**Background**
Builders of handling machines need a ready-to-mount guided pneumatic cylinder: one straight, air-driven axis that pushes, lifts, clamps or stops goods and keeps its tool from turning. Today they put a cylinder and a separate guide together themselves, and spend time aligning them. We are a pneumatics maker with our own machining shop and will build 1,000 a year.

**Goals**
- Stroke 250 mm, tolerance +1.5/0.
- Push against 530 N while moving, at 6 bar.
- Carry 12 kg, acting at the tool face with the cylinder lying level. At full stroke the face may sag 1 mm at most, play included.
- Free twist of the unloaded tool at full stroke: 0.25° at most either way.
- Run at 0.8 m/s with the 12 kg and stop at both ends without outside shock absorbers. Users must be able to tune the stop from outside.

**Constraints**
- Retracted length 550 mm, height 60 mm, width 180 mm over the air fitting. Mass 9 kg at most.
- Filtered air up to 10 bar; proof pressure 15 bar.
- Dusty indoor factories; no lubrication after delivery.
- Machine frames have six fixing points in two rows 51 mm apart, spaced 40 and 160 mm along the stroke. They take M6 screws from above or M8 from below, with 12 mm centring sleeves. Some frames hold the unit by one long side instead, with M8 screws on 80 × 36 mm.
- The first customer's tool has four M8 bolts on 140 × 30 mm. Other tools will follow, so changing the pattern must not mean opening the cylinder.
- Air connections are G1/8, reachable from one long side or from the top, for 6 mm tube.
- Users fit their own T-slot cylinder switches to read the end positions.
- At most two dedicated forming tools. One fitter assembles the unit at a bench with hand tools and a press.

The designer's answer:

**Thrust sets the bore**

A 32 mm bore gives 804 mm² × 0.6 MPa = 483 N, short of 530 N before any friction. A 40 mm bore gives 1,257 mm² and 754 N. The 224 N left over pays for guide friction, seals and exhaust back pressure. With a 12 mm piston rod the return force is 686 N.

**Guides in the same body**

A cylinder stacked on a guide unit needs about 45 mm for the bore and its walls and 30 mm for the guides. That is 75 mm, over the 60 mm limit. So the bore and two 20 mm guide rods lie side by side in one body, 120 × 54 mm.

The machine's fixing holes, 25.5 mm off the axis, must pass between bore and guides. From the axis outward come 20 mm of bore, a 2.1 mm wall, the 6.8 mm hole, a 1.6 mm wall and the 13.5 mm radius of the rear guide opening. This puts the rods 44 mm out, 88 mm apart. A full-size ball bush, 32 mm outside, would reach the body's outer face at 60 mm. Plain oil-filled bronze bushes, 26 mm outside, fit and need no oiling.

The rear bushes could sit at the body's rear end for a longer span. The rods would then have to reach some 546 mm behind the front face when retracted, and the unit would be about 590 mm long. I set the rear bushes 167 to 197 mm behind the front face. The rods are 472 mm long, stay in the rear bushes and wipers at full stroke, and stand 142 mm out behind when retracted.

**Sag at full stroke**

The tool face is then 312 mm ahead of the front bushes' middle, and the bushes are 163 mm apart. The payload bends the two rods by 118 × 312² × 475 / (3 × 200,000 × 15,600) = 0.58 mm. The moving parts' weight adds about 0.1 mm, and the 0.06 mm running play 0.03 + 0.06 × 297 / 193 = 0.12 mm, as the rods tilt against the bushes' outer ends: 0.8 mm in all. With 16 mm rods the payload alone would give 1.4 mm.

The front bushes carry about 410 N between them, or 205 N / (20 × 30 mm) = 0.34 MPa each. The rods are 420 stainless, induction hardened and ground.

**Sharing out the length**

The body holds a 16 mm front spigot, a 17 mm piston between two 1.5 mm buffers, a 9.5 mm rear spigot and 250.5 mm of travel: 296 mm. The extra 0.5 mm keeps the stroke off its lower limit.

**Stopping 5 J**

Payload and slide, about 16 kg, carry 0.5 × 16 × 0.8² = 5.1 J. Rubber buffers alone, thin enough for this length, bear about 0.7 J for good. So each piston face has a 20 mm sleeve that enters a seal in the cap 19.3 mm before the stop. The trapped air, on 942 mm², leaves past a needle that users set from above with a 3 mm key. Taking up 5.1 J over 19.3 mm asks for 264 N on average, or 2.8 bar above balance. I estimate peaks of 15 bar at 6 bar supply and 22 bar at 10 bar, against seals rated for 25 bar.

The front sleeve slides over the nose of the rod bush. Bush and cushion share the same length, and the cap plate stays 15 mm thick.

**A piston that switches can see**

Two like aluminium halves enclose a ring magnet between steel discs. They meet inside and outside it, so the nut does not crush it. Aluminium lets the field through to two T-slots in the body's top, whose floors lie 2.5 mm from the bore. I estimate 5.9 mT in the slot, where a switch needs 2.5 mT.

An M8 locking nut at 18 N m clamps sleeves and piston against the rod's shoulder with about 10.5 kN. On a 12 mm rod the shoulder presses on the sleeve with 215 MPa, below the 240 MPa yield of 6061-T6, but by less than the nut's preload scatters; its torque limits must be set from that. A 10 mm rod would leave less than a third of that area and crush the sleeve.

**Three rods on one yoke**

Three rods fixed rigidly to one plate would fight over every alignment error. The guide rods therefore sit in close 2.5 mm seats, each with an M8 screw. The piston rod has two flats in a slot 0.4 mm wider, and its M6 screw is tightened last. Its bush is bored 12.05 mm for an 11.96 mm rod, so the guides take most of the side load.

The yoke is C45 steel, 14 mm thick, and stays inside the body's outline. Tools bolt to M8 threads on 60 × 30 mm. The customer's 140 × 30 mm pattern is on a separate 12 mm steel adapter, changed with four screws.

**Air ways and hoses**

Both ports are in the fixed caps, so no hose moves. Each cap has a G1/8 port in the side and one on top, the latter plugged. Galleries of 4.2 to 4.5 mm pass over the guide rod and down to the cushion pocket; pressed balls close the drilling holes. At 0.8 m/s the air moves at 1,257 × 0.8 / 13.9 = 72 m/s. The pressure this costs is still to be worked out. The rear port has an elbow for 6 mm tube. The front one is open for the user's fitting. There is no wiring.

**A thousand a year**

The body needs about 300 m of profile a year, enough for an extrusion die. Milling it from solid would mean cutting three bores through 296 mm of metal. The 6063-T6 profile brings the bore, guide openings and switch slots; ends, mounting faces and bush seats are machined, and the bore is honed and hard anodised. The buffer's polyurethane mould is the second and last forming tool. Caps, yoke and adapter are milled, and the round parts turned from bar. Guide bushes, seals, magnet and its discs, guide ring, balls, dowels, plugs, elbow and fasteners are bought.

**Assembly and service**

The fitter presses bushes, wipers and dowels into the body, then slides in the finished piston and rod. The front cap goes over the rod, and the rear cap follows. The dowels sit off-centre, so a swapped cap does not seat. Next come guide rods, yoke and adapter. An 8 mm key in each guide rod's rear end holds it against its screw. The rod seal can be renewed with adapter, yoke and front cap off, once the cushion seal and the rod bush are out of the cap.

**Check against the brief**

- Stroke: 250.5 mm nominal, met if the tolerances of body, caps, piston and buffers sum to within -0.5/+1 mm, which the drawings have yet to show.
- 530 N at 6 bar: met by 754 N of thrust, at moderate speed. Guide friction with the payload takes about 70 N; the remaining 150 N or so allows 1.3 bar of back pressure, seal friction included.
- Sag: met by calculation, 0.8 mm.
- Twist: met, 2 × 0.12 mm over 88 mm = 0.16°.
- 0.8 m/s: to be tested. Cushioned stops: tuned from outside, but missed with the needles set as drawn, which leaves 1 J to buffers that bear 0.7 J.
- Size: met, 495.5 mm long, 54 mm high and 161 mm wide over adapter and elbow.
- Mass: met, about 8 kg. The body weighs 3.3 kg; in steel it alone would be over 9 kg.
- 15 bar proof: met by calculation, except by the elbow. The barrel sees 1.5 × 20 / 2.1 = 14 MPa (6063-T6 yields at 170), the cap screws 471 N each on average (an M5 of class 8.8 bears 8.2 kN), and the rear cap's 2 mm floor about 44 MPa (yield 240). Leaks are to be tested, with the elbow off, as it is rated for only 14 bar; one rated for at least 15 must replace it.
- Frame, tool and air connections: met, on these conditions. A frame at the long side must end behind the adapter, which stands 19 mm past that face. The user adds nuts behind the adapter's plain tool holes, and fits the front port; an elbow there must not point forward, or its tube meets the adapter. Switch reading: to be tested.
- Dust and life without oiling: wipers and grease are provided; to be tested.
- Two forming tools, bench assembly: met.

Weak spots: with the needles two turns open, the full load lands with about 1 J, more than the buffers bear for good. Users must start with the needles nearly shut and set them under load. That raises the peaks above the 22 bar estimated, so a setting that keeps both limits must be calculated; if there is none, sleeves and pockets must grow longer. The cushions also rely on throttled exhaust; with low back pressure the full load lands hard. Whether the buyer's machines have throttles must be asked. The host must guard the 1.5 mm gap behind the yoke and the rods' path at the rear.

design.py (build123d, millimetres) builds the pieces and their assembly, and ends with product, the parts list, where each made piece names the folder of its shop programs. Its other words: bodies: what moves as one, the first standing still; joins: how the copies of a body hold; joints: a tree, each at 0 in the pose drawn; holds_by: the pair that keeps a setting, or hand, or load; stops: copies that meet at the end of a range; cables: drawn only; order: each copy with the way it comes from, and how far; show: about six seconds of the product at work; stands: false if it is held, hung or bolted down; mounted: what a wall, door or bench holds; yearly: how many are made in a year; spec: the ratings, loads, sizes and flows of such a product; drives: what moves each axis; tools: tool points with their payload. Part 1 of 2:

FILE: design.py
"""Guided pneumatic cylinder: 40 bore, 250 stroke, adjustable air cushions, magnetic piston, plain guide bearings."""
import math

from build123d import *


# Cylinder
BORE, STROKE = 40, 250
STROKE_OVER = 0.5  # from stop to stop, so that every cylinder lies within the stroke's +1.5/0
PRESSURE, PRESSURE_MAX, PRESSURE_PROOF = 6, 10, 15  # bar
RUN_FIT = 0.04  # off a shaft that slides or slips in
PRESS_FIT = 0.045  # on a bush that is pressed into an H7 seat
LEAD_IN = 0.5  # chamfer of seats and threads
EDGE_BREAK = 0.3  # chamfer of small edges and mouths
CORNER = 1.5  # chamfer of the long edges
DRILL_POINT, LEAD_POINT = 140, 118  # drill points; the steeper one leads a ball or seal into a smaller bore

# Threads: major diameter, pitch, tap drill
M5, M6, M8, M7_FINE = (5, 0.8, 4.2), (6, 1, 5), (8, 1.25, 6.8), (7, 0.75, 6.25)
G18 = (9.728, 0.907, 8.8)  # ISO 228 G1/8
RUN_OUT = 2  # pitches of drilled hole under a thread

# O-ring grooves for 1.5 cord
CORD, GROOVE_W, GROOVE_DEPTH = 1.5, 2, 1.2

# Body
BODY_L, BODY_W, BODY_H = 296, 120, 54
SLOT_PITCH, SLOT_MOUTH, SLOT_LIP, SLOT_W, SLOT_DEPTH = 17.5, 5.3, 1, 6.5, 5.2  # T-slot 8 for proximity switches
SLOT_R = 0.4
MOUNT_X, MOUNT_ROWS = (14, 54, 214), 51
MOUNT_CBORE_D, MOUNT_CBORE_DEPTH = 11, 6.8  # for ISO 4762 M6
MOUNT_THREAD = 15  # M8 in the underside and the far side
SIDE_MOUNT_X, SIDE_MOUNT_ROWS = (54, 134), 36
CENTRING_D, CENTRING_DEPTH = 12, 2.6  # 12 H8 recess for a centring sleeve
END_THREAD = 12  # M6 behind each cap's narrow notch
BORE_COAT = 0.04  # the barrel is honed so much over, and ends at 40.015 (H8) with its hard coat
BORE_LEAD, BORE_LEAD_L = 0.8, 1.4  # 30 degree lead-in for the seals

# Guides
GUIDE_D, GUIDE_PITCH, GUIDE_L, GUIDE_CHAMFER = 20, 88, 472, 1
GUIDE_FIT = 0.03  # off the rod, which is ground to where h8 and f7 overlap
GUIDE_THREAD = 20
GUIDE_KEY, GUIDE_KEY_DEPTH, GUIDE_PILOT_DEPTH = 8, 8, 10  # a key in the rear end holds the rod against its screw
GUIDE_VOID_D, GUIDE_RELIEF_D = 22, 27  # as extruded, and opened up behind the rear seats
BUSH_D, BUSH_L, REAR_BUSH_X = 26, 30, 167
# A bush is sold 0.05 over in its bore (E7) and 0.04 outside (r7). Pressed in on a sizing mandrel it keeps 0.03, so the rod runs with 0.06.
BUSH_PRESS, BUSH_SIZED = 0.04, 0.03
WIPER_L = 4  # in the mouth of each bush's seat; the rods never leave the rear ones

# End caps; distances along the axis run outward from the joint with the body
CAP_T, CAP_W, CAP_H = 15, 119, 53  # flush with the body on the two port faces, and clear of its two mounting faces
SWITCH_NOTCH_W, SWITCH_NOTCH_DEPTH, NOTCH_EDGE = 25, 5.5, 0.5  # the switch notch is a little deeper than the slots
END_NOTCH_Y, END_NOTCH_Z, END_NOTCH_W = 36, 20, 10
SCREW_Y, SCREW_Z, SCREW_INNER_Y = 53, 20.5, -38
SCREW_HOLE_D, SCREW_CBORE_D, SCREW_THREAD = 5.5, 9.5, 12.5
SCREW_SEAT, CORNER_SEAT_R = 5.5, 5
DOWEL_D, DOWEL_L, DOWEL_IN_BODY, DOWEL_HOLE, DOWEL_Y = 4, 10, 6, 5, -28
DOWEL_PRESS_D, DOWEL_SLIP_D, DOWEL_DRILL_D = 3.98, 4.05, 3.9
GUIDE_CLEAR_D = 20.6
FRONT_SPIGOT, REAR_SPIGOT, SPIGOT_D = 16, 9.5, 39.9
SPIGOT_GROOVE = 4  # from the joint to the O-ring's middle
POCKET_D, FRONT_POCKET, REAR_POCKET = 25, 22, 22.5  # depths from the spigot's face
CUSHION_SEAL_D, CUSHION_SEAL_W, CUSHION_SEAL_EDGE = 28, 7, 0.6  # the sealing edge lies so far behind the seal's front
POCKET_MOUTH_D, CUSHION_LIP = 27, 1.2  # the seal is pushed straight through a funnel and springs out behind this lip
FUNNEL, FUNNEL_L = 0.5, 0.9  # 30 degree lead-in for a seal or a bush
CAP_LIP, CAP_LIP_D = 1.5, 16  # holds the rod bush, and backs the rod seal's heel against the pressure

# Air ways
PORT_X, PORT_Z, TOP_PORT_Y = 6.5, 14.5, -26.5
PORT_THREAD = 9.5  # to the tap's tip: 7.5 of full thread, where ISO 16030 asks 6
GALLERY_D, DROP_D, DROP_Y, DROP_DEPTH = 4.2, 4.5, -25, 29.5  # cross galleries, and the drop from the top port
GALLERY_X, GALLERY_MOUTH_D = 4.5, 5.5
BALL_D, BALL_SEAT_D, BALL_Y, BALL_CUP_Y = 5, 4.92, 30, 32.6  # the gallery's mouth goes on as a cup that leads the ball in
VENT_D, VENT_Y, VENT_Z = 2.5, 15.7, 5.5
VENT_MOUTH = 1  # this countersink reaches past the buffer's rim, so that the landed buffer can't shut the vent
PLUG_L, PLUG_SUNK, PLUG_KEY = 8, 0.3, 5

# Cushion needle; heights are above the cylinder's axis
NEEDLE_X, NEEDLE_Y, NEEDLE_MOUTH_D, NEEDLE_MOUTH_DEPTH = 5, 18, 8, 5
NEEDLE_THREAD_DEPTH, NEEDLE_BORE_D, SEAT_D, SEAT_Z = 14.5, 5.5, 2.5, 4  # the tap goes four pitches past the shut needle's thread
NEEDLE_HEAD_L, NEEDLE_SHANK_D, NEEDLE_SHANK_L, NEEDLE_GROOVE = 4.5, 5.4, 10.25, 12
CONE_L, CONE_TIP_D, CONE_ROOT_D = 4, 1, 3  # opens 3.4 mm2 at most, and 2.5 as set
NEEDLE_KEY, NEEDLE_KEY_DEPTH, NEEDLE_PILOT_DEPTH = 3, 2.5, 3.2
NEEDLE_SHUT, NEEDLE_OPEN = 1.5, 0.75  # travel down to the seat and up to the stop ring
STOP_RING_BORE = 5
STOP_RING_T, STOP_RING_FIT = 3, 0.035

# Piston rod
ROD_D, STUB_D, STUB_L, STUB_PLAIN, SHOULDER_R = 12, 8, 37.5, 23, 0.4
UNDERCUT_D, UNDERCUT_FLAT, UNDERCUT_R = 6.4, 1, 1.2  # rounded thread undercut
SEAT_RAMP, THREAD_RAMP = 20, 30  # degrees; the O-rings ride up the first onto their seat
TAPER, TAPER_L = 0.5, 1.4  # 20 degree lead-in where a seal passes
ROD_FLATS, ROD_NOSE_L, ROD_THREAD = 9, 4, 15  # the flats lie on a nose that is too thin to touch the seal's lips

# Rod bush and rod seal
ROD_BUSH_HEAD_D, ROD_BUSH_HEAD_L, ROD_BUSH_NOSE_D, ROD_BUSH_L = 24, 7, 17, 25
ROD_BUSH_BORE = 12.05  # H7 as reamed; the press fit closes it under the head, and still leaves the rod as much play as the guides have
BUSH_CORD, BUSH_GROOVE_AT, BUSH_GROOVE_W, BUSH_GROOVE_D = 1, 4.2, 1.4, 22.5
GREASE_AT, GREASE_W, GREASE_D = (11, 18), 2, 13  # grease grooves
ROD_SEAL_D, ROD_SEAL_SEAT, ROD_SEAL_H = 20, 5.5, 7
BEAD_D, BEAD_AT, BEAD_W = 21.2, 1.1, 1.4  # the seal snaps into this groove before the bush goes into the cap

# Piston; distances run outward from its middle
HALF_L, PISTON_D = 8.5, 39.4
MAGNET_BORE, MAGNET_D, MAGNET_T, DISC_T = 22, 32, 3, 0.5
MAGNET_PLAY = 0.4  # all round; the halves meet inside and outside it, so that the nut doesn't crush it
RING_SEAT_D, RING_W, RING_PLAY, RING_FIT, RING_GAP = 36, 5, 0.2, 0.1, 2  # the guide ring lies on metal over its whole width
CUP_SEAT_D, CUP_GROOVE_AT, CUP_GROOVE_W, CUP_H = 32, 3.6, 3.5, 3
RECESS_DEPTH, RECESS_LEAD, RECESS_LEAD_L = 2.6, 0.4, 0.7  # for the O-ring on the stub
SLEEVE_D, SLEEVE_BORE, SLEEVE_L, SLEEVE_BASE, SLEEVE_NECK_D = 20, 18, 23.2, 4, 17  # its rim stops 0.8 short of the pocket's floor
BUFFER_D, BUFFER_T, BUFFER_NOTCHES, BUFFER_NOTCH_W, BUFFER_WEB = 36, 1.5, 4, 3, 3.2
BUFFER_BORE, BUFFER_PINCH = 16.5, 0.2  # stretched over the sleeve's neck, and pinched between its shoulder and the piston
LIP_SQUEEZE = 0.3  # how far a free lip stands into what it seals on
WASHER_T = 1.6

# Yoke and adapter plate
YOKE_T, YOKE_W, YOKE_H, YOKE_CORNER, YOKE_EDGE, YOKE_GAP = 14, 118, 52, 1, 0.8, 1.5
ROD_SEAT_DEPTH = 2.5
KEY_SLOT_W, KEY_SLOT_L, KEY_SLOT_DEPTH = 9.4, 16, 4.5  # holds the piston rod's flats against its screw, and lets the rod float
KEY_RECESS_D, KEY_RECESS_DEPTH = 18, 1  # clears the rod behind its flats
M6_HOLE, M6_CBORE, M6_CBORE_DEPTH = 6.6, 11, 6.3
M8_HOLE, M8_CBORE, M8_CBORE_DEPTH = 9, 14.5, 8.5
FACE_PITCH_Y, FACE_PITCH_Z = 60, 30  # M8 tool pattern, clear of the M6 threads in the edges
YOKE_HOLE_MOUTH = 1
YOKE_TOP_THREAD, YOKE_END_THREAD = 11, 14
ADAPTER_T, ADAPTER_W, ADAPTER_H, ADAPTER_R, ADAPTER_EDGE, ADAPTER_PITCH_Y = 12, 158, 52, 5, 0.5, 140
ADAPTER_CBORE, ADAPTER_CBORE_DEPTH = 15, 4.6
CENTRING_L, CENTRING_BORE = 5, 10.3

# Push-in elbow G1/8 for 6 mm tube; heights are out of the port
ELBOW_THREAD, ELBOW_AF, ELBOW_WASHER, ELBOW_HEX, ELBOW_SHOULDER, ELBOW_AXIS = 5, 13, 1, 3.5, 1.2, 16
ELBOW_NECK_D, ELBOW_BARREL_D, ELBOW_BORE, TUBE_D = 10.5, 12.5, 4.5, 6
ELBOW_NIPPLE_D, COLLAR_SEAT_D, ELBOW_INSERT = 7, 10, 4
ELBOW_BARREL, ELBOW_COLLAR, ELBOW_RING, ELBOW_FUNNEL = (2.5, 13.5), 2, (1, 2), 1.5

# Places that follow
AXIS_Z = BODY_H / 2
TRAVEL = STROKE + STROKE_OVER
GUIDE_YZ = [(side * GUIDE_PITCH / 2, 0) for side in (-1, 1)]
MOUNT_XY = [(x, side * MOUNT_ROWS / 2) for x in MOUNT_X for side in (-1, 1)]
SIDE_MOUNT_XZ = [(x, side * SIDE_MOUNT_ROWS / 2) for x in SIDE_MOUNT_X for side in (-1, 1)]
LOWER_SCREW_YZ = [(-SCREW_Y, -SCREW_Z), (SCREW_Y, -SCREW_Z)]
UPPER_SCREW_YZ = [(SCREW_Y, SCREW_Z), (SCREW_INNER_Y, SCREW_Z)]
SCREW_YZ = LOWER_SCREW_YZ + UPPER_SCREW_YZ
DOWEL_YZ = (DOWEL_Y, -SCREW_Z)  # alike at both ends: it meets solid metal on a cap that is swapped or upside down
FACE_YZ = [(a * FACE_PITCH_Y / 2, b * FACE_PITCH_Z / 2) for a, b in ((-1, -1), (1, -1), (1, 1), (-1, 1))]
CENTRING_YZ = FACE_YZ[::2]
ADAPTER_YZ = [(math.copysign(ADAPTER_PITCH_Y / 2, y), z) for y, z in FACE_YZ]
SLOT_FLOOR = BODY_H / 2 - SLOT_DEPTH
BARREL_D = BORE + BORE_COAT
REAR_SEAT_X = REAR_BUSH_X + BUSH_L + WIPER_L  # mouth of the rear seats
CAP_TOP, CAP_NEAR = BODY_H / 2, -BODY_W / 2
CAP_FAR, CAP_MIDDLE = CAP_NEAR + CAP_W, (CAP_NEAR + CAP_W / 2, CAP_TOP - CAP_H / 2)
NOTCH_FLOOR = CAP_TOP - SWITCH_NOTCH_DEPTH
BALL_STOP_Y = BALL_Y - math.sqrt(BALL_D**2 - GALLERY_D**2) / 2
NEEDLE_TOP = CAP_TOP - NEEDLE_MOUTH_DEPTH - NEEDLE_OPEN
NEEDLE_L = NEEDLE_HEAD_L + NEEDLE_SHANK_L + CONE_L
HUB_D, SHROUD_D, HUB_L = MAGNET_BORE - MAGNET_PLAY, MAGNET_D + MAGNET_PLAY, (MAGNET_T + MAGNET_PLAY) / 2 + DISC_T
RECESS_D = STUB_D + 2 * GROOVE_DEPTH
PISTON_X = BODY_L - REAR_SPIGOT - BUFFER_T - HALF_L
YOKE_X = -CAP_T - YOKE_GAP
YOKE_FACE_X = YOKE_X - YOKE_T
GUIDE_X, ROD_X = YOKE_X - ROD_SEAT_DEPTH, YOKE_X - KEY_SLOT_DEPTH
ROD_L = PISTON_X - HALF_L - SLEEVE_BASE - ROD_X
CUSHION_L = SLEEVE_L - TAPER_L * (1 - LIP_SQUEEZE / TAPER) - BUFFER_T - CUSHION_LIP - CUSHION_SEAL_EDGE  # from the seal closing on the sleeve to the stop
assert PISTON_X - HALF_L - BUFFER_T - FRONT_SPIGOT == TRAVEL
assert GUIDE_X + GUIDE_L - GUIDE_CHAMFER - TRAVEL > REAR_SEAT_X

FRONT, REAR, NEAR, FAR, UP, DOWN = (-1, 0, 0), (1, 0, 0), (0, -1, 0), (0, 1, 0), (0, 0, 1), (0, 0, -1)
ENDS = ((0, -1, FRONT), (BODY_L, 1, REAR))  # joint, side and outward way of each cap
SIDES = ((-1, FRONT), (1, REAR))  # of the piston
STANDING = (Align.CENTER, Align.CENTER, Align.MIN)
HANGING = (Align.CENTER, Align.CENTER, Align.MAX)


def facing(way, *points):
    """Places whose z points that way: out of a face, or along a part."""
    return [Location(Plane(point, x_dir=REAR if way[2] else DOWN, z_dir=way)) for point in points]


def on_end(x, way, spots):
    return facing(way, *[(x, y, z) for y, z in spots])


def drill_depth(thread, depth):
    return depth + RUN_OUT * thread[1]


def hole(places, d, depth, mouth=0, point=0):
    """Plain holes, with a 45 degree mouth and a drill's point of that angle if wanted."""
    with Locations(*places):
        Cylinder(d / 2, depth, align=HANGING, mode=Mode.SUBTRACT)
        if mouth:
            Cone(d / 2, d / 2 + mouth, mouth, align=HANGING, mode=Mode.SUBTRACT)
        if point:
            with Locations((0, 0, -depth)):
                Cone(0, d / 2, d / 2 / math.tan(math.radians(point / 2)), align=HANGING, mode=Mode.SUBTRACT)


def tapped_hole(places, thread, depth, mouth=EDGE_BREAK, point=DRILL_POINT):
    hole(places, thread[0], depth, mouth)
    hole(places, thread[2], drill_depth(thread, depth), point=point)


def half_section(points, plane=Plane.XZ):
    """A closed half section (radius, height) to revolve."""
    with BuildSketch(plane) as section:
        Polygon(*points, align=None)
    return section.sketch


def ring(bore, outside, height, edge=0):
    """A plain ring that stands on z = 0."""
    with BuildPart() as part:
        with BuildSketch():
            Circle(outside / 2)
            Circle(bore / 2, mode=Mode.SUBTRACT)
        extrude(amount=height)
        if edge:
            chamfer(part.edges().filter_by(GeomType.CIRCLE), edge)
    return part.part


def slot_outline(y):
    """One T-slot in the body's section, from the +y lip round to the -y lip."""
    top, under = BODY_H / 2, BODY_H / 2 - SLOT_LIP
    side = [(SLOT_MOUTH / 2, top, SLOT_R), (SLOT_MOUTH / 2, under, 0), (SLOT_W / 2, under, 0), (SLOT_W / 2, SLOT_FLOOR, SLOT_R)]
    return [(y + w, z, r) for w, z, r in side] + [(y - w, z, r) for w, z, r in reversed(side)]


def chamfered_outline(w, h, c):
    """A rectangle with chamfered corners, counter-clockwise from the left end of its top edge."""
    a, b = w / 2, h / 2
    return [(c - a, b), (-a, b - c), (-a, c - b), (c - a, -b), (a - c, -b), (a, c - b), (a, b - c), (a - c, b)]


BODY_OUTLINE = [(y, z, 0) for y, z in chamfered_outline(BODY_W, BODY_H, CORNER)] + slot_outline(SLOT_PITCH / 2) + slot_outline(-SLOT_PITCH / 2)


def make_body():
    """Extruded body along +x from its front face, centred on the bore."""
    with BuildPart() as body:
        with BuildSketch(Plane.YZ) as section:
            Polygon(*[(y, z) for y, z, _ in BODY_OUTLINE], align=None)
            rounded = [Vector(y, z) for y, z, r in BODY_OUTLINE if r]
            fillet([v for v in section.vertices() if Vector(v) in rounded], SLOT_R)
            Circle(BARREL_D / 2, mode=Mode.SUBTRACT)
            with Locations(*GUIDE_YZ):
                Circle(GUIDE_VOID_D / 2, mode=Mode.SUBTRACT)
        extrude(amount=BODY_L)

        # Four like seats, each for a guide bush and its wiper and each bored from the nearer end
        hole(on_end(0, FRONT, GUIDE_YZ), BUSH_D, WIPER_L + BUSH_L, LEAD_IN)
        hole(on_end(BODY_L, REAR, GUIDE_YZ), GUIDE_RELIEF_D, BODY_L - REAR_SEAT_X - EDGE_BREAK, EDGE_BREAK)
        hole(on_end(REAR_SEAT_X + EDGE_BREAK, REAR, GUIDE_YZ), BUSH_D, EDGE_BREAK + WIPER_L + BUSH_L, EDGE_BREAK)

        # Both ends: lead-in of the bore, cap screws, dowel, end thread
        for x, _, way in ENDS:
            with Locations(*on_end(x, way, [(0, 0)])):
                Cone(BARREL_D / 2, BARREL_D / 2 + BORE_LEAD, BORE_LEAD_L, align=HANGING, mode=Mode.SUBTRACT)
            tapped_hole(on_end(x, way, SCREW_YZ), M5, SCREW_THREAD)
            tapped_hole(on_end(x, way, [(END_NOTCH_Y, END_NOTCH_Z)]), M6, END_THREAD)
            hole(on_end(x, way, [DOWEL_YZ]), DOWEL_PRESS_D, DOWEL_IN_BODY, EDGE_BREAK)
            hole(on_end(x, way, [DOWEL_YZ]), DOWEL_DRILL_D, DOWEL_IN_BODY + 1, point=DRILL_POINT)

        # Mounting holes: M6 through from above, M8 and centring recess from below, M8 in the far side
        above = facing(UP, *[(x, y, BODY_H / 2) for x, y in MOUNT_XY])
        below = facing(DOWN, *[(x, y, -BODY_H / 2) for x, y in MOUNT_XY])
        hole(above, M8[2], BODY_H)
        hole(above, MOUNT_CBORE_D, MOUNT_CBORE_DEPTH, EDGE_BREAK)
        hole(below, M8[0], CENTRING_DEPTH + MOUNT_THREAD)
        hole(below, CENTRING_D, CENTRING_DEPTH, EDGE_BREAK)
        tapped_hole(facing(FAR, *[(x, BODY_W / 2, z) for x, z in SIDE_MOUNT_XZ]), M8, MOUNT_THREAD)
    return body.part


def spigot_section(length):
    """Outside of a cap's spigot (radius, distance into the body), from the joint to its face."""
    r, root = SPIGOT_D / 2, BORE / 2 - GROOVE_DEPTH
    a, b = SPIGOT_GROOVE - GROOVE_W / 2, SPIGOT_GROOVE + GROOVE_W / 2
    return [(r, 0), (r, a), (root, a), (root, b), (r, b), (r, length - LEAD_IN), (r - LEAD_IN, length)]


def pocket_section(length, rod):
    """Inside of a cap, from the spigot's face: cushion seal groove, cushion pocket and, at the rod's end, the bush's seat."""
    r, mouth, seal, floor = POCKET_D / 2, POCKET_MOUTH_D / 2, length - CUSHION_LIP, length - (FRONT_POCKET if rod else REAR_POCKET)
    points = [(mouth + FUNNEL, length), (mouth, length - FUNNEL_L), (mouth, seal), (CUSHION_SEAL_D / 2, seal),
              (CUSHION_SEAL_D / 2, seal - CUSHION_SEAL_W), (r, seal - CUSHION_SEAL_W), (r, floor)]
    if not rod:
        return points + [(0, floor)]
    seat, lip = ROD_BUSH_HEAD_D / 2, CAP_LIP - CAP_T
    return points + [(seat, floor - FUNNEL_L), (seat, lip), (CAP_LIP_D / 2, lip), (CAP_LIP_D / 2, -CAP_T), (0, -CAP_T)]


def end_cap(out, spigot, rod):
    """A cap whose joint face lies at x = 0; out is the side (-1 or 1) on which its plate lies."""
    outward, inward = (out, 0, 0), (-out, 0, 0)
    top, face = CAP_TOP, out * CAP_T
    section_plane = Plane((0, 0, 0), x_dir=DOWN, z_dir=(0, out, 0))
    with BuildPart() as cap:
        with BuildSketch(Plane.YZ) as outline:
            with Locations(CAP_MIDDLE):
                Polygon(*chamfered_outline(CAP_W, CAP_H, CORNER), align=None)
            with Locations((0, NOTCH_FLOOR)):
                Rectangle(SWITCH_NOTCH_W, CAP_H, align=(Align.CENTER, Align.MIN), mode=Mode.SUBTRACT)
            with Locations((END_NOTCH_Y, END_NOTCH_Z)):
                SlotCenterPoint((0, top), (0, 0), END_NOTCH_W, mode=Mode.SUBTRACT)
            chamfer(outline.vertices().group_by(Axis.Y)[-1].sort_by(Axis.X)[1:-1], NOTCH_EDGE)
        extrude(amount=face)

        # Spigot and cushion pocket
        revolve(half_section([(0, 0), *spigot_section(spigot), (0, spigot)], section_plane), Axis.X)
        revolve(half_section([(0, spigot), *pocket_section(spigot, rod)], section_plane), Axis.X, mode=Mode.SUBTRACT)

        # Openings for the guide rods, seats of the screws, dowel hole
        hole(on_end(0, inward, GUIDE_YZ), GUIDE_CLEAR_D, CAP_T)
        rims = cap.edges().filter_by(GeomType.CIRCLE).filter_by(lambda e: math.isclose(e.radius, GUIDE_CLEAR_D / 2))
        chamfer(rims, EDGE_BREAK)
        hole(on_end(face, outward, SCREW_YZ), SCREW_HOLE_D, CAP_T)
        hole(on_end(face, outward, UPPER_SCREW_YZ), SCREW_CBORE_D, SCREW_SEAT)
        with BuildSketch(Plane.YZ.offset(face)):
            with Locations(*[(y + math.copysign(CORNER_SEAT_R, y), z - CORNER_SEAT_R) for y, z in LOWER_SCREW_YZ]):
                RectangleRounded(4 * CORNER_SEAT_R, 4 * CORNER_SEAT_R, CORNER_SEAT_R)
        extrude(amount=-out * SCREW_SEAT, mode=Mode.SUBTRACT)
        hole(on_end(0, inward, [DOWEL_YZ]), DOWEL_SLIP_D, DOWEL_HOLE, EDGE_BREAK)
        hole(on_end(0, inward, [DOWEL_YZ]), DOWEL_DRILL_D, DOWEL_HOLE + 1, point=DRILL_POINT)

        # Side port, top port and the galleries that lead from them to the pocket
        side_port = facing(NEAR, (out * PORT_X, CAP_NEAR, PORT_Z))
        tapped_hole(side_port + facing(UP, (out * PORT_X, TOP_PORT_Y, top)), G18, PORT_THREAD)
        hole(facing(UP, (out * PORT_X, DROP_Y, top)), DROP_D, DROP_DEPTH)
        hole(side_port, GALLERY_D, DROP_Y - CAP_NEAR)
        for way, y in ((NEAR, CAP_NEAR), (FAR, CAP_FAR)):
            gallery = facing(way, (out * GALLERY_X, y, 0))
            hole(gallery, GALLERY_MOUTH_D, abs(y) - BALL_CUP_Y, point=LEAD_POINT)
            hole(gallery, BALL_SEAT_D, abs(y) - BALL_STOP_Y)
            hole(gallery, GALLERY_D, abs(y) - POCKET_D / 2 + 1)

        # Cushion throttle: vent from the chamber, needle bore, seat into the far gallery
        needle = facing(UP, (out * NEEDLE_X, NEEDLE_Y, top))
        hole(needle, NEEDLE_MOUTH_D, NEEDLE_MOUTH_DEPTH, EDGE_BREAK)
        tapped_hole(needle, M7_FINE, NEEDLE_THREAD_DEPTH, mouth=0, point=LEAD_POINT)
        hole(needle, NEEDLE_BORE_D, top - SEAT_Z)
        hole(needle, SEAT_D, top)
        hole(on_end(-out * spigot, inward, [(VENT_Y, VENT_Z)]), VENT_D, spigot + NEEDLE_X, VENT_MOUTH, DRILL_POINT)
    return cap.part


def make_front_cap():
    return end_cap(-1, FRONT_SPIGOT, rod=True)


def make_rear_cap():
    return end_cap(1, REAR_SPIGOT, rod=False)


def make_yoke():
    """Yoke with its back at x = 0 and its tool face toward -x."""
    middle = -YOKE_T / 2
    with BuildPart() as yoke:
        with BuildSketch(Plane.YZ):
            Polygon(*chamfered_outline(YOKE_W, YOKE_H, YOKE_CORNER), align=None)
        extrude(amount=-YOKE_T)
        chamfer(yoke.faces().sort_by(Axis.X)[-1].edges(), YOKE_EDGE)

        # Seats of the three rods and of their screws
        hole(on_end(0, REAR, GUIDE_YZ), GUIDE_D, ROD_SEAT_DEPTH, LEAD_IN)
        hole(on_end(0, REAR, [(0, 0)]), KEY_RECESS_D, KEY_RECESS_DEPTH)
        with BuildSketch(Plane.YZ):
            SlotOverall(KEY_SLOT_L, KEY_SLOT_W, rotation=90)
        extrude(amount=-KEY_SLOT_DEPTH, mode=Mode.SUBTRACT)
        recess_floor = yoke.faces().filter_by(Axis.X).sort_by(Axis.X)[-2]
        chamfer(recess_floor.inner_wires()[0].edges(), LEAD_IN)
        hole(on_end(0, REAR, GUIDE_YZ), M8_HOLE, YOKE_T)
        hole(on_end(0, REAR, [(0, 0)]), M6_HOLE, YOKE_T)
        hole(on_end(-YOKE_T, FRONT, GUIDE_YZ), M8_CBORE, M8_CBORE_DEPTH)
        hole(on_end(-YOKE_T, FRONT, [(0, 0)]), M6_CBORE, M6_CBORE_DEPTH)

        # Tool threads in the face, the top edge and the ends
        hole(on_end(-YOKE_T, FRONT, FACE_YZ), M8[0], YOKE_T, EDGE_BREAK)
        hole(on_end(-YOKE_T, FRONT, CENTRING_YZ), CENTRING_D, CENTRING_DEPTH, EDGE_BREAK)
        tapped_hole(facing(UP, *[(middle, y, YOKE_H / 2) for y, _ in GUIDE_YZ]), M6, YOKE_TOP_THREAD, YOKE_HOLE_MOUTH)
        ends = facing(NEAR, (middle, -YOKE_W / 2, -FACE_PITCH_Z / 2)) + facing(FAR, (middle, YOKE_W / 2, -FACE_PITCH_Z / 2))
        tapped_hole(ends, M6, YOKE_END_THREAD, LEAD_IN)
    return yoke.part


def make_adapter_plate():
    """Adapter plate with its back at x = 0 and its face toward -x."""
    with BuildPart() as plate:
        with BuildSketch(Plane.YZ):
            RectangleRounded(ADAPTER_W, ADAPTER_H, ADAPTER_R)
        extrude(amount=-ADAPTER_T)
        chamfer(plate.faces().filter_by(Axis.X).edges(), ADAPTER_EDGE)
        hole(on_end(0, REAR, FACE_YZ + ADAPTER_YZ), M8_HOLE, ADAPTER_T, EDGE_BREAK)
        hole(on_end(-ADAPTER_T, FRONT, ADAPTER_YZ), M8_HOLE, EDGE_BREAK, EDGE_BREAK)
        hole(on_end(0, REAR, CENTRING_YZ), CENTRING_D, CENTRING_DEPTH, EDGE_BREAK)
        hole(on_end(-ADAPTER_T, FRONT, FACE_YZ), ADAPTER_CBORE, ADAPTER_CBORE_DEPTH, EDGE_BREAK)
    return plate.part


def make_guide_rod():
    """Guide rod along +z from its tapped end."""
    with BuildPart() as rod:
        Cylinder((GUIDE_D - GUIDE_FIT) / 2, GUIDE_L, align=STANDING)
        ends = rod.edges().filter_by(GeomType.CIRCLE).sort_by(Axis.Z)
        chamfer(ends[-1], GUIDE_CHAMFER)
        chamfer(rod.edges().filter_by(GeomType.CIRCLE).sort_by(Axis.Z)[0], LEAD_IN)
        tapped_hole(facing(DOWN, (0, 0, 0)), M8, GUIDE_THREAD)
        hole(facing(UP, (0, 0, GUIDE_L)), GUIDE_KEY, GUIDE_PILOT_DEPTH, GUIDE_CHAMFER, DRILL_POINT)
        with BuildSketch(Plane.XY.offset(GUIDE_L)):
            RegularPolygon(GUIDE_KEY / 2, 6, major_radius=False)
        extrude(amount=-GUIDE_KEY_DEPTH, mode=Mode.SUBTRACT)
    return rod.part


def nose_section():
    r = (ROD_D - RUN_FIT) / 2
    return [(r - TAPER - EDGE_BREAK, 0), (r - TAPER, EDGE_BREAK), (r - TAPER, ROD_NOSE_L), (r, ROD_NOSE_L + TAPER_L)]


def stub_section():
    """From the rod's shoulder: the piston's seat, the undercut between its two ramps, and the thread."""
    seat, major, root = (STUB_D - RUN_FIT) / 2, M8[0] / 2, UNDERCUT_D / 2
    plain, end = ROD_L + STUB_PLAIN, ROD_L + STUB_L
    neck = plain + (seat - root) / math.tan(math.radians(SEAT_RAMP))
    thread = neck + UNDERCUT_FLAT + (major - root) / math.tan(math.radians(THREAD_RAMP))
    return [(seat, ROD_L), (seat, plain), (root, neck), (root, neck + UNDERCUT_FLAT), (major, thread), (major, end - 1), (major - 1, end)]


def make_piston_rod():
    """Piston rod along +z from its tapped front end, which has two flats; the piston's stub ends in M8."""
    stub = stub_section()
    with BuildPart() as rod:
        with BuildSketch(Plane.XZ) as section:
            Polygon((0, 0), *nose_section(), ((ROD_D - RUN_FIT) / 2, ROD_L), *stub, (0, ROD_L + STUB_L), align=None)
            for corner, radius in ((stub[0], SHOULDER_R), (stub[2], UNDERCUT_R), (stub[3], UNDERCUT_R)):
                fillet(section.vertices().sort_by_distance(corner)[0], radius)
        revolve(axis=Axis.Z)
        with GridLocations(0, ROD_FLATS + ROD_D, 1, 2):
            Box(ROD_D, ROD_D, ROD_NOSE_L, align=STANDING, mode=Mode.SUBTRACT)
        tapped_hole(facing(DOWN, (0, 0, 0)), M6, ROD_THREAD)
    return rod.part


def piston_half_section():
    r, seat, land, c = PISTON_D / 2, RING_SEAT_D / 2, (RING_W + RING_PLAY) / 2, EDGE_BREAK
    groove = CUP_GROOVE_AT + CUP_GROOVE_W
    return [(seat - c, 0), (seat, c), (seat, land), (r, land), (r, CUP_GROOVE_AT),
            (CUP_SEAT_D / 2, CUP_GROOVE_AT), (CUP_SEAT_D / 2, groove), (r, groove), (r, HALF_L - LEAD_IN), (r - LEAD_IN, HALF_L)]


def recess_section():
    r = RECESS_D / 2
    return [(r + RECESS_LEAD, HALF_L), (r, HALF_L - RECESS_LEAD_L), (r, HALF_L - RECESS_DEPTH), (0, HALF_L - RECESS_DEPTH)]


def make_piston_half():
    """One half of the piston; the face at z = 0 meets the other half and has the magnet's pocket."""
    with BuildPart() as half:
        revolve(half_section([(0, 0), *piston_half_section(), *recess_section()]), Axis.Z)
        with BuildSketch():
            Circle(SHROUD_D / 2)
            Circle(HUB_D / 2, mode=Mode.SUBTRACT)
        extrude(amount=HUB_L, mode=Mode.SUBTRACT)
        chamfer(half.edges().group_by(Axis.Z)[0].sort_by(SortBy.RADIUS)[:2], EDGE_BREAK)
        hole(facing(DOWN, (0, 0, 0)), STUB_D, HALF_L, EDGE_BREAK)
    return half.part


def sleeve_section():
    r, neck, shoulder = SLEEVE_D / 2, SLEEVE_NECK_D / 2, BUFFER_T - BUFFER_PINCH
    return [(neck - EDGE_BREAK, 0), (neck, EDGE_BREAK), (neck, shoulder), (r, shoulder), (r, SLEEVE_L - TAPER_L), (r - TAPER, SLEEVE_L)]


def make_cushion_sleeve():
    """Cushion sleeve with its base at z = 0; its neck centres the buffer and its shoulder pinches it."""
    with BuildPart() as sleeve:
        revolve(half_section([(0, 0), *sleeve_section(), (0, SLEEVE_L)]), Axis.Z)
        hole(facing(UP, (0, 0, SLEEVE_L)), SLEEVE_BORE, SLEEVE_L - SLEEVE_BASE)
        hole(facing(UP, (0, 0, SLEEVE_BASE)), STUB_D, SLEEVE_BASE, LEAD_IN)
        hole(facing(DOWN, (0, 0, 0)), STUB_D, SLEEVE_BASE, EDGE_BREAK)
    return sleeve.part


def make_buffer():
    """End buffer, moulded in polyurethane of 92 Shore A; its notches let the air reach the whole piston while it lies on the cap."""
    first = SLEEVE_NECK_D / 2 + BUFFER_WEB + BUFFER_NOTCH_W / 2
    with BuildPart() as buffer:
        with BuildSketch():
            Circle(BUFFER_D / 2)
            Circle(BUFFER_BORE / 2, mode=Mode.SUBTRACT)
            with PolarLocations(first + BUFFER_D / 4, BUFFER_NOTCHES, start_angle=180 / BUFFER_NOTCHES):
                SlotCenterToCenter(BUFFER_D / 2, BUFFER_NOTCH_W, mode=Mode.SUBTRACT)
        extrude(amount=BUFFER_T)
    return buffer.part


def rod_bush_section():
    head, nose, root, c = (ROD_BUSH_HEAD_D + PRESS_FIT) / 2, ROD_BUSH_NOSE_D / 2, BUSH_GROOVE_D / 2, EDGE_BREAK
    a, b = BUSH_GROOVE_AT - BUSH_GROOVE_W / 2, BUSH_GROOVE_AT + BUSH_GROOVE_W / 2
    return [(head - c, 0), (head, c), (head, a), (root, a), (root, b), (head, b), (head, ROD_BUSH_HEAD_L),
            (nose, ROD_BUSH_HEAD_L), (nose, ROD_BUSH_L - LEAD_IN), (nose - LEAD_IN, ROD_BUSH_L)]


def make_rod_bush():
    """Rod bush: its head at z = 0 holds the rod seal, and the cushion sleeve passes over its nose."""
    with BuildPart() as bush:
        revolve(half_section([(0, 0), *rod_bush_section(), (0, ROD_BUSH_L)]), Axis.Z)
        hole(facing(UP, (0, 0, ROD_BUSH_L)), ROD_BUSH_BORE, ROD_BUSH_L, LEAD_IN)
        hole(facing(DOWN, (0, 0, 0)), ROD_SEAL_D, ROD_SEAL_SEAT, EDGE_BREAK)
        hole(facing(DOWN, (0, 0, BEAD_AT)), BEAD_D, BEAD_W)
        hole(facing(DOWN, *[(0, 0, z) for z in GREASE_AT]), GREASE_D, GREASE_W)
    return bush.part


def needle_section():
    head, shank, root, c = M7_FINE[0] / 2, NEEDLE_SHANK_D / 2, NEEDLE_BORE_D / 2 - GROOVE_DEPTH, LEAD_IN
    a, b, cone = -NEEDLE_GROOVE + GROOVE_W / 2, -NEEDLE_GROOVE - GROOVE_W / 2, CONE_L - NEEDLE_L
    return [(head - c, 0), (head, -c), (head, c - NEEDLE_HEAD_L), (head - c, -NEEDLE_HEAD_L), (shank, -NEEDLE_HEAD_L), (shank, a), (root, a),
            (root, b), (shank, b), (shank, cone + EDGE_BREAK), (shank - EDGE_BREAK, cone), (CONE_ROOT_D / 2, cone), (CONE_TIP_D / 2, -NEEDLE_L)]


def make_needle():
    """Cushion needle, M7 x 0.75, with its top at z = 0; its cone shuts the seat."""
    with BuildPart() as needle:
        revolve(half_section([(0, 0), *needle_section(), (0, -NEEDLE_L)]), Axis.Z)
        hole(facing(UP, (0, 0, 0)), NEEDLE_KEY, NEEDLE_PILOT_DEPTH, point=DRILL_POINT)
        with BuildSketch():
            RegularPolygon(NEEDLE_KEY / 2, 6, major_radius=False)
        extrude(amount=-NEEDLE_KEY_DEPTH, mode=Mode.SUBTRACT)
    return needle.part


def make_stop_ring():
    """Keeps the needle from being screwed out under pressure."""
    with BuildPart() as stop:
        Cylinder((NEEDLE_MOUTH_D + STOP_RING_FIT) / 2, STOP_RING_T, align=STANDING)
        chamfer(stop.edges().filter_by(GeomType.CIRCLE).sort_by(Axis.Z)[0], EDGE_BREAK)
        Hole(STOP_RING_BORE / 2)
    return stop.part


def make_centring_sleeve():
    with BuildPart() as sleeve:
        Cylinder((CENTRING_D - RUN_FIT) / 2, CENTRING_L, align=STANDING)
        chamfer(sleeve.edges().filter_by(GeomType.CIRCLE), EDGE_BREAK)
        Hole(CENTRING_BORE / 2)
    return sleeve.part


# Bought parts

def revolved(points):
    with BuildPart() as part:
        revolve(half_section(points), Axis.Z)
    return part.part


def u_section(inner, outer, height):
    """A U-cup with its heel on z = 0 and its lips toward +z."""
    middle, lip = (inner + outer) / 2, LIP_SQUEEZE
    return [(inner + 0.1, 0), (outer - 0.1, 0), (outer - 0.1, 0.3 * height), (outer + lip, 0.85 * height), (outer - 0.6, height),
            (middle + 0.5, 0.5 * height), (middle - 0.5, 0.5 * height), (inner + 0.6, height), (inner - lip, 0.85 * height), (inner + 0.1, 0.3 * height)]


def make_piston_seal():
    return revolved(u_section(CUP_SEAT_D / 2, BORE / 2, CUP_H))


def make_rod_seal():
    """U-cup toward +z, wiper lip toward -z, and the bead that holds it in its seat."""
    r, lip, bead = ROD_D / 2, ROD_SEAL_SEAT - ROD_SEAL_H, BEAD_D / 2 - 0.05
    cup = u_section(r, ROD_SEAL_D / 2, ROD_SEAL_SEAT)
    heel = cup[1][0]
    return revolved([(r + 0.5, 0), (r - LIP_SQUEEZE / 2, lip), (r + 0.7, lip), (r + 2, 0), cup[1],
                     (heel, BEAD_AT), (bead, BEAD_AT), (bead, BEAD_AT + 0.4), (heel, BEAD_AT + BEAD_W), *cup[3:]])


def make_cushion_seal():
    """Its lip points to +z, toward the trapped air, and lifts for incoming air. Its bevelled heel leads it into the cap."""
    r, outer, w = SLEEVE_D / 2, CUSHION_SEAL_D / 2 + LIP_SQUEEZE, CUSHION_SEAL_W
    return revolved([(r + 1.2, 0), (outer - 0.6, 0), (outer, 1), (outer, w), (r + 2.2, w), (r + 1.8, w / 2), (r + 0.6, w - 0.1),
                     (r - LIP_SQUEEZE, w - CUSHION_SEAL_EDGE)])


def make_guide_wiper():
    """Its lip points to +z."""
    r, outer, w = GUIDE_D / 2, BUSH_D / 2 + LIP_SQUEEZE, WIPER_L
    return revolved([(r + 0.6, 0), (outer - 0.6, 0), (outer, 1), (outer, w), (r + 1.8, w), (r + 1.6, w / 2), (r + 0.4, w - 0.3), (r - LIP_SQUEEZE, w - 0.6)])


def make_guide_ring():
    with BuildPart() as band:
        with BuildSketch():
            Circle((BORE - RING_FIT) / 2)
            Circle((RING_SEAT_D + RUN_FIT) / 2, mode=Mode.SUBTRACT)
            with Locations((BORE / 2, 0)):
                Rectangle(BORE / 2, RING_GAP, mode=Mode.SUBTRACT)
        extrude(amount=RING_W / 2, both=True)
    return band.part


def make_o_ring(bore, cord=CORD):
    with BuildPart() as o_ring:
        Torus((bore + cord) / 2, cord / 2)
    return o_ring.part


def make_ball():
    with BuildPart() as ball:
        Sphere(BALL_D / 2)
    return ball.part


def make_dowel():
    with BuildPart() as dowel:
        Cylinder(DOWEL_D / 2, DOWEL_L, align=STANDING)
        chamfer(dowel.edges().filter_by(GeomType.CIRCLE), 0.4)
    return dowel.part


def make_socket_screw(d, length, head, key):
    """ISO 4762."""
    with BuildPart() as screw:
        revolve(half_section([(0, -length), (d / 2 - 0.6, -length), (d / 2, 0.6 - length), (d / 2, 0), (head / 2, 0),
                              (head / 2, 0.9 * d), (head / 2 - 0.1 * d, d), (0, d)]), Axis.Z)
        with BuildSketch(Plane.XY.offset(d)):
            RegularPolygon(key / 2, 6, major_radius=False)
        extrude(amount=-0.55 * d, mode=Mode.SUBTRACT)
    return screw.part


def make_button_screw(d, length, head, height, key):
    """ISO 7380."""
    with BuildPart() as screw:
        with BuildSketch(Plane.XZ):
            with BuildLine():
                Polyline((0.7 * key, height), (0, height), (0, -length), (d / 2 - 0.6, -length), (d / 2, 0.6 - length), (d / 2, 0), (head / 2, 0), (head / 2, 0.8))
                RadiusArc((head / 2, 0.8), (0.7 * key, height), -head / 2)
            make_face()
        revolve(axis=Axis.Z)
        with BuildSketch(Plane.XY.offset(height)):
            RegularPolygon(key / 2, 6, major_radius=False)
        extrude(amount=-0.6 * height, mode=Mode.SUBTRACT)
    return screw.part


def make_lock_nut():
    """ISO 7040 M8."""
    with BuildPart() as nut:
        with BuildSketch():
            RegularPolygon(13 / 2, 6, major_radius=False)
        extrude(amount=6.8)
        with Locations((0, 0, 6.8)):
            Cone(6.1, 5.2, 2.4, align=STANDING)
        Hole(M8[0] / 2)
    return nut.part


def make_port_plug():
    """Parallel G1/8 to ISO 228, without a collar: it sinks under the face without wedging the port's wall, and its coat seals and locks it."""
    with BuildPart() as plug:
        Cylinder(G18[0] / 2, PLUG_L, align=HANGING)
        chamfer(plug.edges().filter_by(GeomType.CIRCLE), 0.7)
        with BuildSketch():
            RegularPolygon(PLUG_KEY / 2, 6, major_radius=False)
        extrude(amount=-PLUG_L / 2, mode=Mode.SUBTRACT)
    return plug.part


def make_elbow_stud():
    with BuildPart() as stud:
        with BuildSketch(Plane.XY.offset(ELBOW_WASHER)):
            RegularPolygon(ELBOW_AF / 2, 6, major_radius=False)
        extrude(amount=ELBOW_HEX)
        r, top = ELBOW_AF / 2, ELBOW_WASHER + ELBOW_HEX
        revolve(half_section([(r, top), (r + 2, top), (r + 2, top - 1.2)]), Axis.Z, mode=Mode.SUBTRACT)
        Cylinder(r - 0.5, ELBOW_WASHER, align=STANDING)
        Cylinder(G18[0] / 2, ELBOW_THREAD, align=HANGING)
        Cylinder(ELBOW_NECK_D / 2, top + ELBOW_SHOULDER, align=STANDING)
        Cylinder(ELBOW_NIPPLE_D / 2, top + ELBOW_SHOULDER + ELBOW_INSERT, align=STANDING)
        Hole(ELBOW_BORE / 2)
    return stud.part


def elbow_axis(reach):
    """Across the elbow's tube, so far toward its mouth."""
    return Plane((-reach, 0, ELBOW_AXIS), x_dir=FAR, z_dir=FRONT)


def make_elbow_body():
    foot = ELBOW_WASHER + ELBOW_HEX + ELBOW_SHOULDER
    with BuildPart() as elbow:
        with BuildSketch(Plane.XY.offset(foot)):
            Circle(ELBOW_NECK_D / 2)
        extrude(amount=ELBOW_AXIS - foot + ELBOW_NECK_D / 2)
        fillet(elbow.edges().filter_by(GeomType.CIRCLE).sort_by(Axis.Z)[-1], 2)
        with BuildSketch(elbow_axis(0)):
            Circle(ELBOW_NECK_D / 2 - 0.3)
        extrude(amount=ELBOW_BARREL[0])
        with BuildSketch(elbow_axis(ELBOW_BARREL[0])):
            Circle(ELBOW_BARREL_D / 2)
        extrude(amount=ELBOW_BARREL[1] - ELBOW_BARREL[0])
        hole(facing(DOWN, (0, 0, foot)), ELBOW_BORE, ELBOW_AXIS - foot + TUBE_D / 2 + 0.5)
        hole(facing(DOWN, (0, 0, foot)), ELBOW_NIPPLE_D, ELBOW_INSERT)
        hole([Location(elbow_axis(ELBOW_BARREL[1]))], TUBE_D, ELBOW_BARREL[1])
        hole([Location(elbow_axis(ELBOW_BARREL[1]))], COLLAR_SEAT_D, ELBOW_INSERT)
    return elbow.part


def make_elbow_collar():
    with BuildPart() as collar:
        with BuildSketch(elbow_axis(ELBOW_BARREL[1])):
            Circle(ELBOW_BARREL_D / 2 - 0.3)
            Circle(TUBE_D / 2 + 1, mode=Mode.SUBTRACT)
        extrude(amount=ELBOW_COLLAR)
        with BuildSketch(elbow_axis(ELBOW_BARREL[1])):
            Circle(COLLAR_SEAT_D / 2)
            Circle(TUBE_D / 2 + 1, mode=Mode.SUBTRACT)
        extrude(amount=-ELBOW_INSERT)
    return collar.part


def make_release_ring():
    gap, flange = ELBOW_RING
    with BuildPart() as release:
        with BuildSketch(elbow_axis(ELBOW_BARREL[1])):
            Circle(TUBE_D / 2 + 1)
        extrude(amount=ELBOW_COLLAR + gap)
        with BuildSketch(elbow_axis(ELBOW_BARREL[1] + ELBOW_COLLAR + gap)):
            Circle(ELBOW_BARREL_D / 2 - 0.3)
        extrude(amount=flange)
        fillet(release.edges().filter_by(GeomType.CIRCLE).sort_by(Axis.X)[0], 0.8)
        hole([Location(elbow_axis(ELBOW_BARREL[1] + ELBOW_COLLAR + gap + flange))], TUBE_D, ELBOW_COLLAR + gap + flange, ELBOW_FUNNEL)
    return release.part


def along(x, way=REAR, y=0, z=0):
    """The place of a round part that lies along the stroke, y and z off the cylinder's axis."""
    return facing(way, (x, y, AXIS_Z + z))[0]

NEEDLE_AT = [(x + out * NEEDLE_X, NEEDLE_Y, AXIS_Z + NEEDLE_TOP) for x, out, _ in ENDS]
PORT_AT = [(x + out * PORT_X, CAP_NEAR, AXIS_Z + PORT_Z) for x, out, _ in ENDS]

if __name__ == "__main__":
    guide_rod, guide_wiper = make_guide_rod(), make_guide_wiper()
    guide_bush = ring(GUIDE_D + BUSH_SIZED, BUSH_D + BUSH_PRESS, BUSH_L, LEAD_IN)
    piston_half, sleeve, buffer, piston_seal = make_piston_half(), make_cushion_sleeve(), make_buffer(), make_piston_seal()
    needle, stop_ring, plug, ball, dowel = make_needle(), make_stop_ring(), make_port_plug(), make_ball(), make_dowel()
    cap_screw, guide_screw = make_socket_screw(5, 20, 8.5, 4), make_socket_screw(8, 20, 13, 6)
    adapter_screw, centring_sleeve, cushion_seal = make_button_screw(8, 20, 14, 4.4, 5), make_centring_sleeve(), make_cushion_seal()
    cap_o_ring, piston_o_ring, needle_o_ring = make_o_ring(37.5), make_o_ring(8), make_o_ring(3)
    pole_disc, elbow_at = ring(MAGNET_BORE, MAGNET_D, DISC_T), Location(Plane(PORT_AT[1], x_dir=REAR, z_dir=NEAR))
    assembly = Compound(children=[
        Pos(0, 0, AXIS_Z) * make_body(),  # Body-1
        Pos(0, 0, AXIS_Z) * make_front_cap(),  # Front cap-1
        Pos(BODY_L, 0, AXIS_Z) * make_rear_cap(),  # Rear cap-1
        *[along(x, REAR, y) * guide_bush for x in (WIPER_L, REAR_BUSH_X) for y, _ in GUIDE_YZ],  # Guide bush
        *[along(x, way, y) * guide_wiper for x, way in ((WIPER_L, FRONT), (REAR_BUSH_X + BUSH_L, REAR)) for y, _ in GUIDE_YZ],  # Guide wiper
        *[along(x - out * DOWEL_IN_BODY, way, *DOWEL_YZ) * dowel for x, out, way in ENDS],  # Dowel
        *[along(x + out * (CAP_T - SCREW_SEAT), way, y, z) * cap_screw for x, out, way in ENDS for y, z in SCREW_YZ],  # Cap screw
        *[along(x - out * SPIGOT_GROOVE) * cap_o_ring for x, out, _ in ENDS],  # Cap O-ring
        along(FRONT_SPIGOT - CUSHION_LIP - CUSHION_SEAL_W) * cushion_seal,  # Cushion seal-1
        along(BODY_L - REAR_SPIGOT + CUSHION_LIP + CUSHION_SEAL_W, FRONT) * cushion_seal,  # Cushion seal-2
        *[Pos(x + out * GALLERY_X, side * BALL_Y, AXIS_Z) * ball for x, out, _ in ENDS for side in (-1, 1)],  # Sealing ball
        *[Pos(x + out * PORT_X, TOP_PORT_Y, AXIS_Z + CAP_TOP - PLUG_SUNK) * plug for x, out, _ in ENDS],  # Port plug
        *[Pos(at) * needle for at in NEEDLE_AT],  # Needle
        *[Pos(at) * Pos(0, 0, -NEEDLE_GROOVE) * needle_o_ring for at in NEEDLE_AT],  # Needle O-ring
        *[Pos(at) * Pos(0, 0, NEEDLE_OPEN) * stop_ring for at in NEEDLE_AT],  # Stop ring
        along(CAP_LIP - CAP_T) * make_rod_bush(),  # Rod bush-1
        along(CAP_LIP - CAP_T + BUSH_GROOVE_AT) * make_o_ring(BUSH_GROOVE_D, BUSH_CORD),  # Bush O-ring-1
        along(CAP_LIP - CAP_T) * make_rod_seal(),  # Rod seal-1
        elbow_at * make_elbow_stud(),  # Elbow stud-1
        elbow_at * make_elbow_body(),  # Elbow body-1
        elbow_at * make_elbow_collar(),  # Elbow collar-1
        elbow_at * make_release_ring(),  # Release ring-1
        along(ROD_X) * make_piston_rod(),  # Piston rod-1
        *[along(PISTON_X, way) * piston_half for _, way in SIDES],  # Piston half
        *[along(PISTON_X + side * (CUP_GROOVE_AT + 0.1), way) * piston_seal for side, way in SIDES],  # Piston seal
        *[along(PISTON_X + side * (HALF_L - RECESS_DEPTH + GROOVE_W / 2)) * piston_o_ring for side, _ in SIDES],  # Piston O-ring
        *[along(PISTON_X + side * HALF_L, way) * sleeve for side, way in SIDES],  # Cushion sleeve
        *[along(PISTON_X + side * HALF_L, way) * buffer for side, way in SIDES],  # Buffer
        *[along(PISTON_X + side * MAGNET_T / 2, way) * pole_disc for side, way in SIDES],  # Pole disc
        along(PISTON_X - MAGNET_T / 2) * ring(MAGNET_BORE, MAGNET_D, MAGNET_T),  # Magnet-1
        along(PISTON_X) * make_guide_ring(),  # Guide ring-1
        along(PISTON_X + HALF_L + SLEEVE_BASE) * ring(8.4, 16, WASHER_T),  # Piston washer-1
        along(PISTON_X + HALF_L + SLEEVE_BASE + WASHER_T) * make_lock_nut(),  # Piston nut-1
        *[along(GUIDE_X, REAR, y) * guide_rod for y, _ in GUIDE_YZ],  # Guide rod
        Pos(YOKE_X, 0, AXIS_Z) * make_yoke(),  # Yoke-1
        *[along(YOKE_FACE_X + M8_CBORE_DEPTH, FRONT, y) * guide_screw for y, _ in GUIDE_YZ],  # Guide screw
        along(YOKE_FACE_X + M6_CBORE_DEPTH, FRONT) * make_socket_screw(6, 16, 10, 5),  # Rod screw-1
        *[along(YOKE_FACE_X + CENTRING_DEPTH, FRONT, y, z) * centring_sleeve for y, z in CENTRING_YZ],  # Centring sleeve
        Pos(YOKE_FACE_X, 0, AXIS_Z) * make_adapter_plate(),  # Adapter plate-1
        *[along(YOKE_FACE_X - ADAPTER_T + ADAPTER_CBORE_DEPTH, FRONT, y, z) * adapter_screw for y, z in FACE_YZ],  # Adapter screw
    ])


def copies(name, *numbers):
    return [f"{name}-{n}" for n in numbers]


def put(names, way, travel, **more):
    return {"put": [names] if isinstance(names, str) else names, "from": list(way), "travel": travel, **more}


def male_thread(thread, top, length):
    return [{"male": True, "d": thread[0], "pitch": thread[1], "from": [0, 0, top], "to": [0, 0, top - length]}]


def cap_steps(name, n, inward):
    """What both caps get before they go on the body."""
    return [{"put": [f"{name}-1"]},
            # A cross-drilled bar in the guide rod's opening carries each ball over to its cup, and a punch presses it onto its ledge
            put(f"Sealing ball-{2 * n - 1}", NEAR, 35), put(f"Sealing ball-{2 * n}", FAR, 35),
            {"group": f"needle {n}", "steps": [{"put": [f"Needle-{n}"]}, put(f"Needle O-ring-{n}", DOWN, 12)]},
            put(f"@needle {n}", UP, 30), put(f"Stop ring-{n}", UP, 10), put(f"Port plug-{n}", UP, 12),
            put(f"Cap O-ring-{n}", inward, 15)]


def piston_groups(n, outward, inward):
    return [{"group": f"sleeve {n}", "steps": [{"put": [f"Cushion sleeve-{n}"]}, put(f"Buffer-{n}", inward, 8)]},
            {"group": f"half {n}", "steps": [{"put": [f"Piston half-{n}"]}, put(f"Piston seal-{n}", outward, 10), put(f"Pole disc-{n}", inward, 8)]}]


ELBOW = "push-in elbow G1/8 for 6 mm tube, 14 bar"
PUSH_AREA, PULL_AREA = math.pi / 4 * BORE**2, math.pi / 4 * (BORE**2 - ROD_D**2)
PAYLOAD_KG = 12  # an estimate, lying level at full stroke

product = {
    "name": "Guided pneumatic cylinder 40 x 250",
    "yearly": 1000,
    "pieces": {
        "Body": {"folder": "body", "material": "aluminium 6063-T6", "finish": "anodised aluminium"},
        "Front cap": {"folder": "front_cap", "material": "aluminium 6061-T6", "finish": "anodised aluminium"},
        "Rear cap": {"folder": "rear_cap", "material": "aluminium 6061-T6", "finish": "anodised aluminium"},
        "Yoke": {"folder": "yoke", "material": "steel C45", "finish": "nickel"},
        "Adapter plate": {"folder": "adapter_plate", "material": "mild steel S235", "finish": "zinc steel"},
        "Guide rod": {"folder": "guide_rod", "material": "stainless steel 420", "finish": "polished stainless steel"},
        "Piston rod": {"folder": "piston_rod", "material": "stainless steel 420", "finish": "polished stainless steel"},
        "Piston half": {"folder": "piston_half", "material": "aluminium 6061-T6", "finish": "aluminium"},
        "Cushion sleeve": {"folder": "cushion_sleeve", "material": "aluminium 6061-T6", "finish": "anodised aluminium"},
        "Buffer": {"folder": "buffer", "material": "TPU", "finish": "#2f6f4f rubber"},
        "Rod bush": {"folder": "rod_bush", "material": "phosphor bronze", "finish": "bronze"},
        "Needle": {"folder": "needle", "material": "brass C360", "finish": "brass", "threads": male_thread(M7_FINE, 0, NEEDLE_HEAD_L)},
        "Stop ring": {"folder": "stop_ring", "material": "stainless steel 303", "finish": "stainless steel"},
        "Centring sleeve": {"folder": "centring_sleeve", "material": "stainless steel 303", "finish": "stainless steel"},
        "Guide bush": {"bought": "oil-filled sintered bronze plain bush 20 E7 x 26 r7 x 30", "material": "sintered bronze", "finish": "bronze", "grams": 43},
        "Guide wiper": {"bought": "polyurethane wiper ring 20 x 26 x 4, steel-backed for a press fit", "material": "TPU", "finish": "#2f6f4f rubber", "grams": 2},
        "Rod seal": {"bought": "polyurethane snap-in rod lip seal with wiper 12 x 20 x 7, 16 bar, 1 m/s", "material": "TPU", "finish": "#2f6f4f rubber", "grams": 1.3},
        "Piston seal": {"bought": "polyurethane piston lip seal, U-cup 40 x 32 x 3, 16 bar, cushion peaks to 25 bar, 1 m/s", "material": "TPU", "finish": "#2f6f4f rubber",
                        "grams": 1.4},
        "Cushion seal": {"bought": "polyurethane cushioning lip seal 20 x 28 x 7, 25 bar", "material": "TPU", "finish": "#2f6f4f rubber", "grams": 2},
        "Guide ring": {"bought": "split acetal piston guide ring 40 x 36 x 5", "material": "acetal (POM)", "finish": "white plastic", "grams": 1.6},
        "Magnet": {"bought": "plastic-bonded NdFeB ring magnet 32 x 22 x 3, axial, Br 0.55 T, to 120 C", "material": "neodymium", "finish": "dark grey plastic", "grams": 6.5},
        "Pole disc": {"bought": "steel shim ring DIN 988 22 x 32 x 0.5", "material": "steel DC01", "finish": "steel", "grams": 1.7},
        "Cap O-ring": {"bought": "ORING 37.5x1.5"},
        "Bush O-ring": {"bought": "ORING 22.5x1"},
        "Piston O-ring": {"bought": "ORING 8x1.5"},
        "Needle O-ring": {"bought": "ORING 3x1.5"},
        "Sealing ball": {"bought": "BALL 5"},
        "Dowel": {"bought": "ISO2338 4x10"},
        "Cap screw": {"bought": "ISO4762 M5x20"},
        "Guide screw": {"bought": "ISO4762 M8x20"},
        "Rod screw": {"bought": "ISO4762 M6x16"},
        "Adapter screw": {"bought": "ISO7380 M8x20"},
        "Piston washer": {"bought": "ISO7089 M8"},
        "Piston nut": {"bought": "ISO7040 M8"},
        "Port plug": {"bought": "hexagon socket pipe plug G1/8 x 8, parallel, pre-coated with locking thread sealant", "material": "steel", "finish": "nickel", "grams": 4,
                      "threads": male_thread(G18, 0, PLUG_L)},
        "Elbow stud": {"bought": ELBOW, "material": "brass", "finish": "nickel", "grams": 8, "threads": male_thread(G18, 0, ELBOW_THREAD)},
        "Elbow body": {"bought": ELBOW, "material": "PBT-GF30", "finish": "black plastic", "grams": 3},
        "Elbow collar": {"bought": ELBOW, "material": "brass", "finish": "nickel", "grams": 1},
        "Release ring": {"bought": ELBOW, "material": "acetal (POM)", "finish": "#2f74d0 plastic", "grams": 0.3},
    },
    "bodies": {
        "housing": ["Body-1"],
        "slide": ["Piston rod-1", "Magnet-1", "Guide ring-1", "Piston washer-1", "Piston nut-1", "Yoke-1", "Rod screw-1", "Adapter plate-1",
                  *[c for name in ("Piston half", "Piston seal", "Piston O-ring", "Cushion sleeve", "Buffer", "Pole disc", "Guide rod", "Guide screw", "Centring sleeve")
                    for c in copies(name, 1, 2)], *copies("Adapter screw", 1, 2, 3, 4)],
        "front needle": ["Needle-1", "Needle O-ring-1"],
        "rear needle": ["Needle-2", "Needle O-ring-2"],
    },
    "joins": [
        *[[c, "Body-1", "press"] for c in copies("Guide bush", 1, 2, 3, 4) + copies("Guide wiper", 1, 2, 3, 4) + copies("Dowel", 1, 2)],
        ["Rod seal-1", "Rod bush-1", "snap"],
        # The stop rings are pressed in wet with retaining compound
        *[[c, "Front cap-1", "press"] for c in ["Rod bush-1", "Stop ring-1", *copies("Sealing ball", 1, 2)]],
        *[[c, "Rear cap-1", "press"] for c in ["Stop ring-2", *copies("Sealing ball", 3, 4)]],
        *[[f"Cap screw-{n}", "Body-1", "glue"] for n in range(1, 9)],
        *[[f"Guide screw-{n}", f"Guide rod-{n}", "glue"] for n in (1, 2)],
        ["Rod screw-1", "Piston rod-1", "glue"],
        *[[c, "Yoke-1", "glue"] for c in copies("Adapter screw", 1, 2, 3, 4)],
        ["Elbow body-1", "Elbow stud-1", "snap"], ["Elbow collar-1", "Elbow body-1", "press"], ["Release ring-1", "Elbow collar-1", "snap"],
    ],
    "joints": [
        {"name": "stroke", "type": "slide", "on": "housing", "moves": "slide", "at": [0, 0, AXIS_Z], "axis": list(FRONT), "range": [0, TRAVEL]},
        # Each needle has three turns, and is set with a 3 mm key and 0.3 N m at most
        *[{"name": f"{end} cushion", "type": "screw", "on": "housing", "moves": f"{end} needle", "at": list(at), "axis": list(UP), "pitch": M7_FINE[1],
           "range": [-360 * NEEDLE_SHUT / M7_FINE[1], 360 * NEEDLE_OPEN / M7_FINE[1]], "holds_by": [f"Needle O-ring-{n}", f"{end.capitalize()} cap-1"]}
          for n, end, at in zip((1, 2), ("front", "rear"), NEEDLE_AT)],
    ],
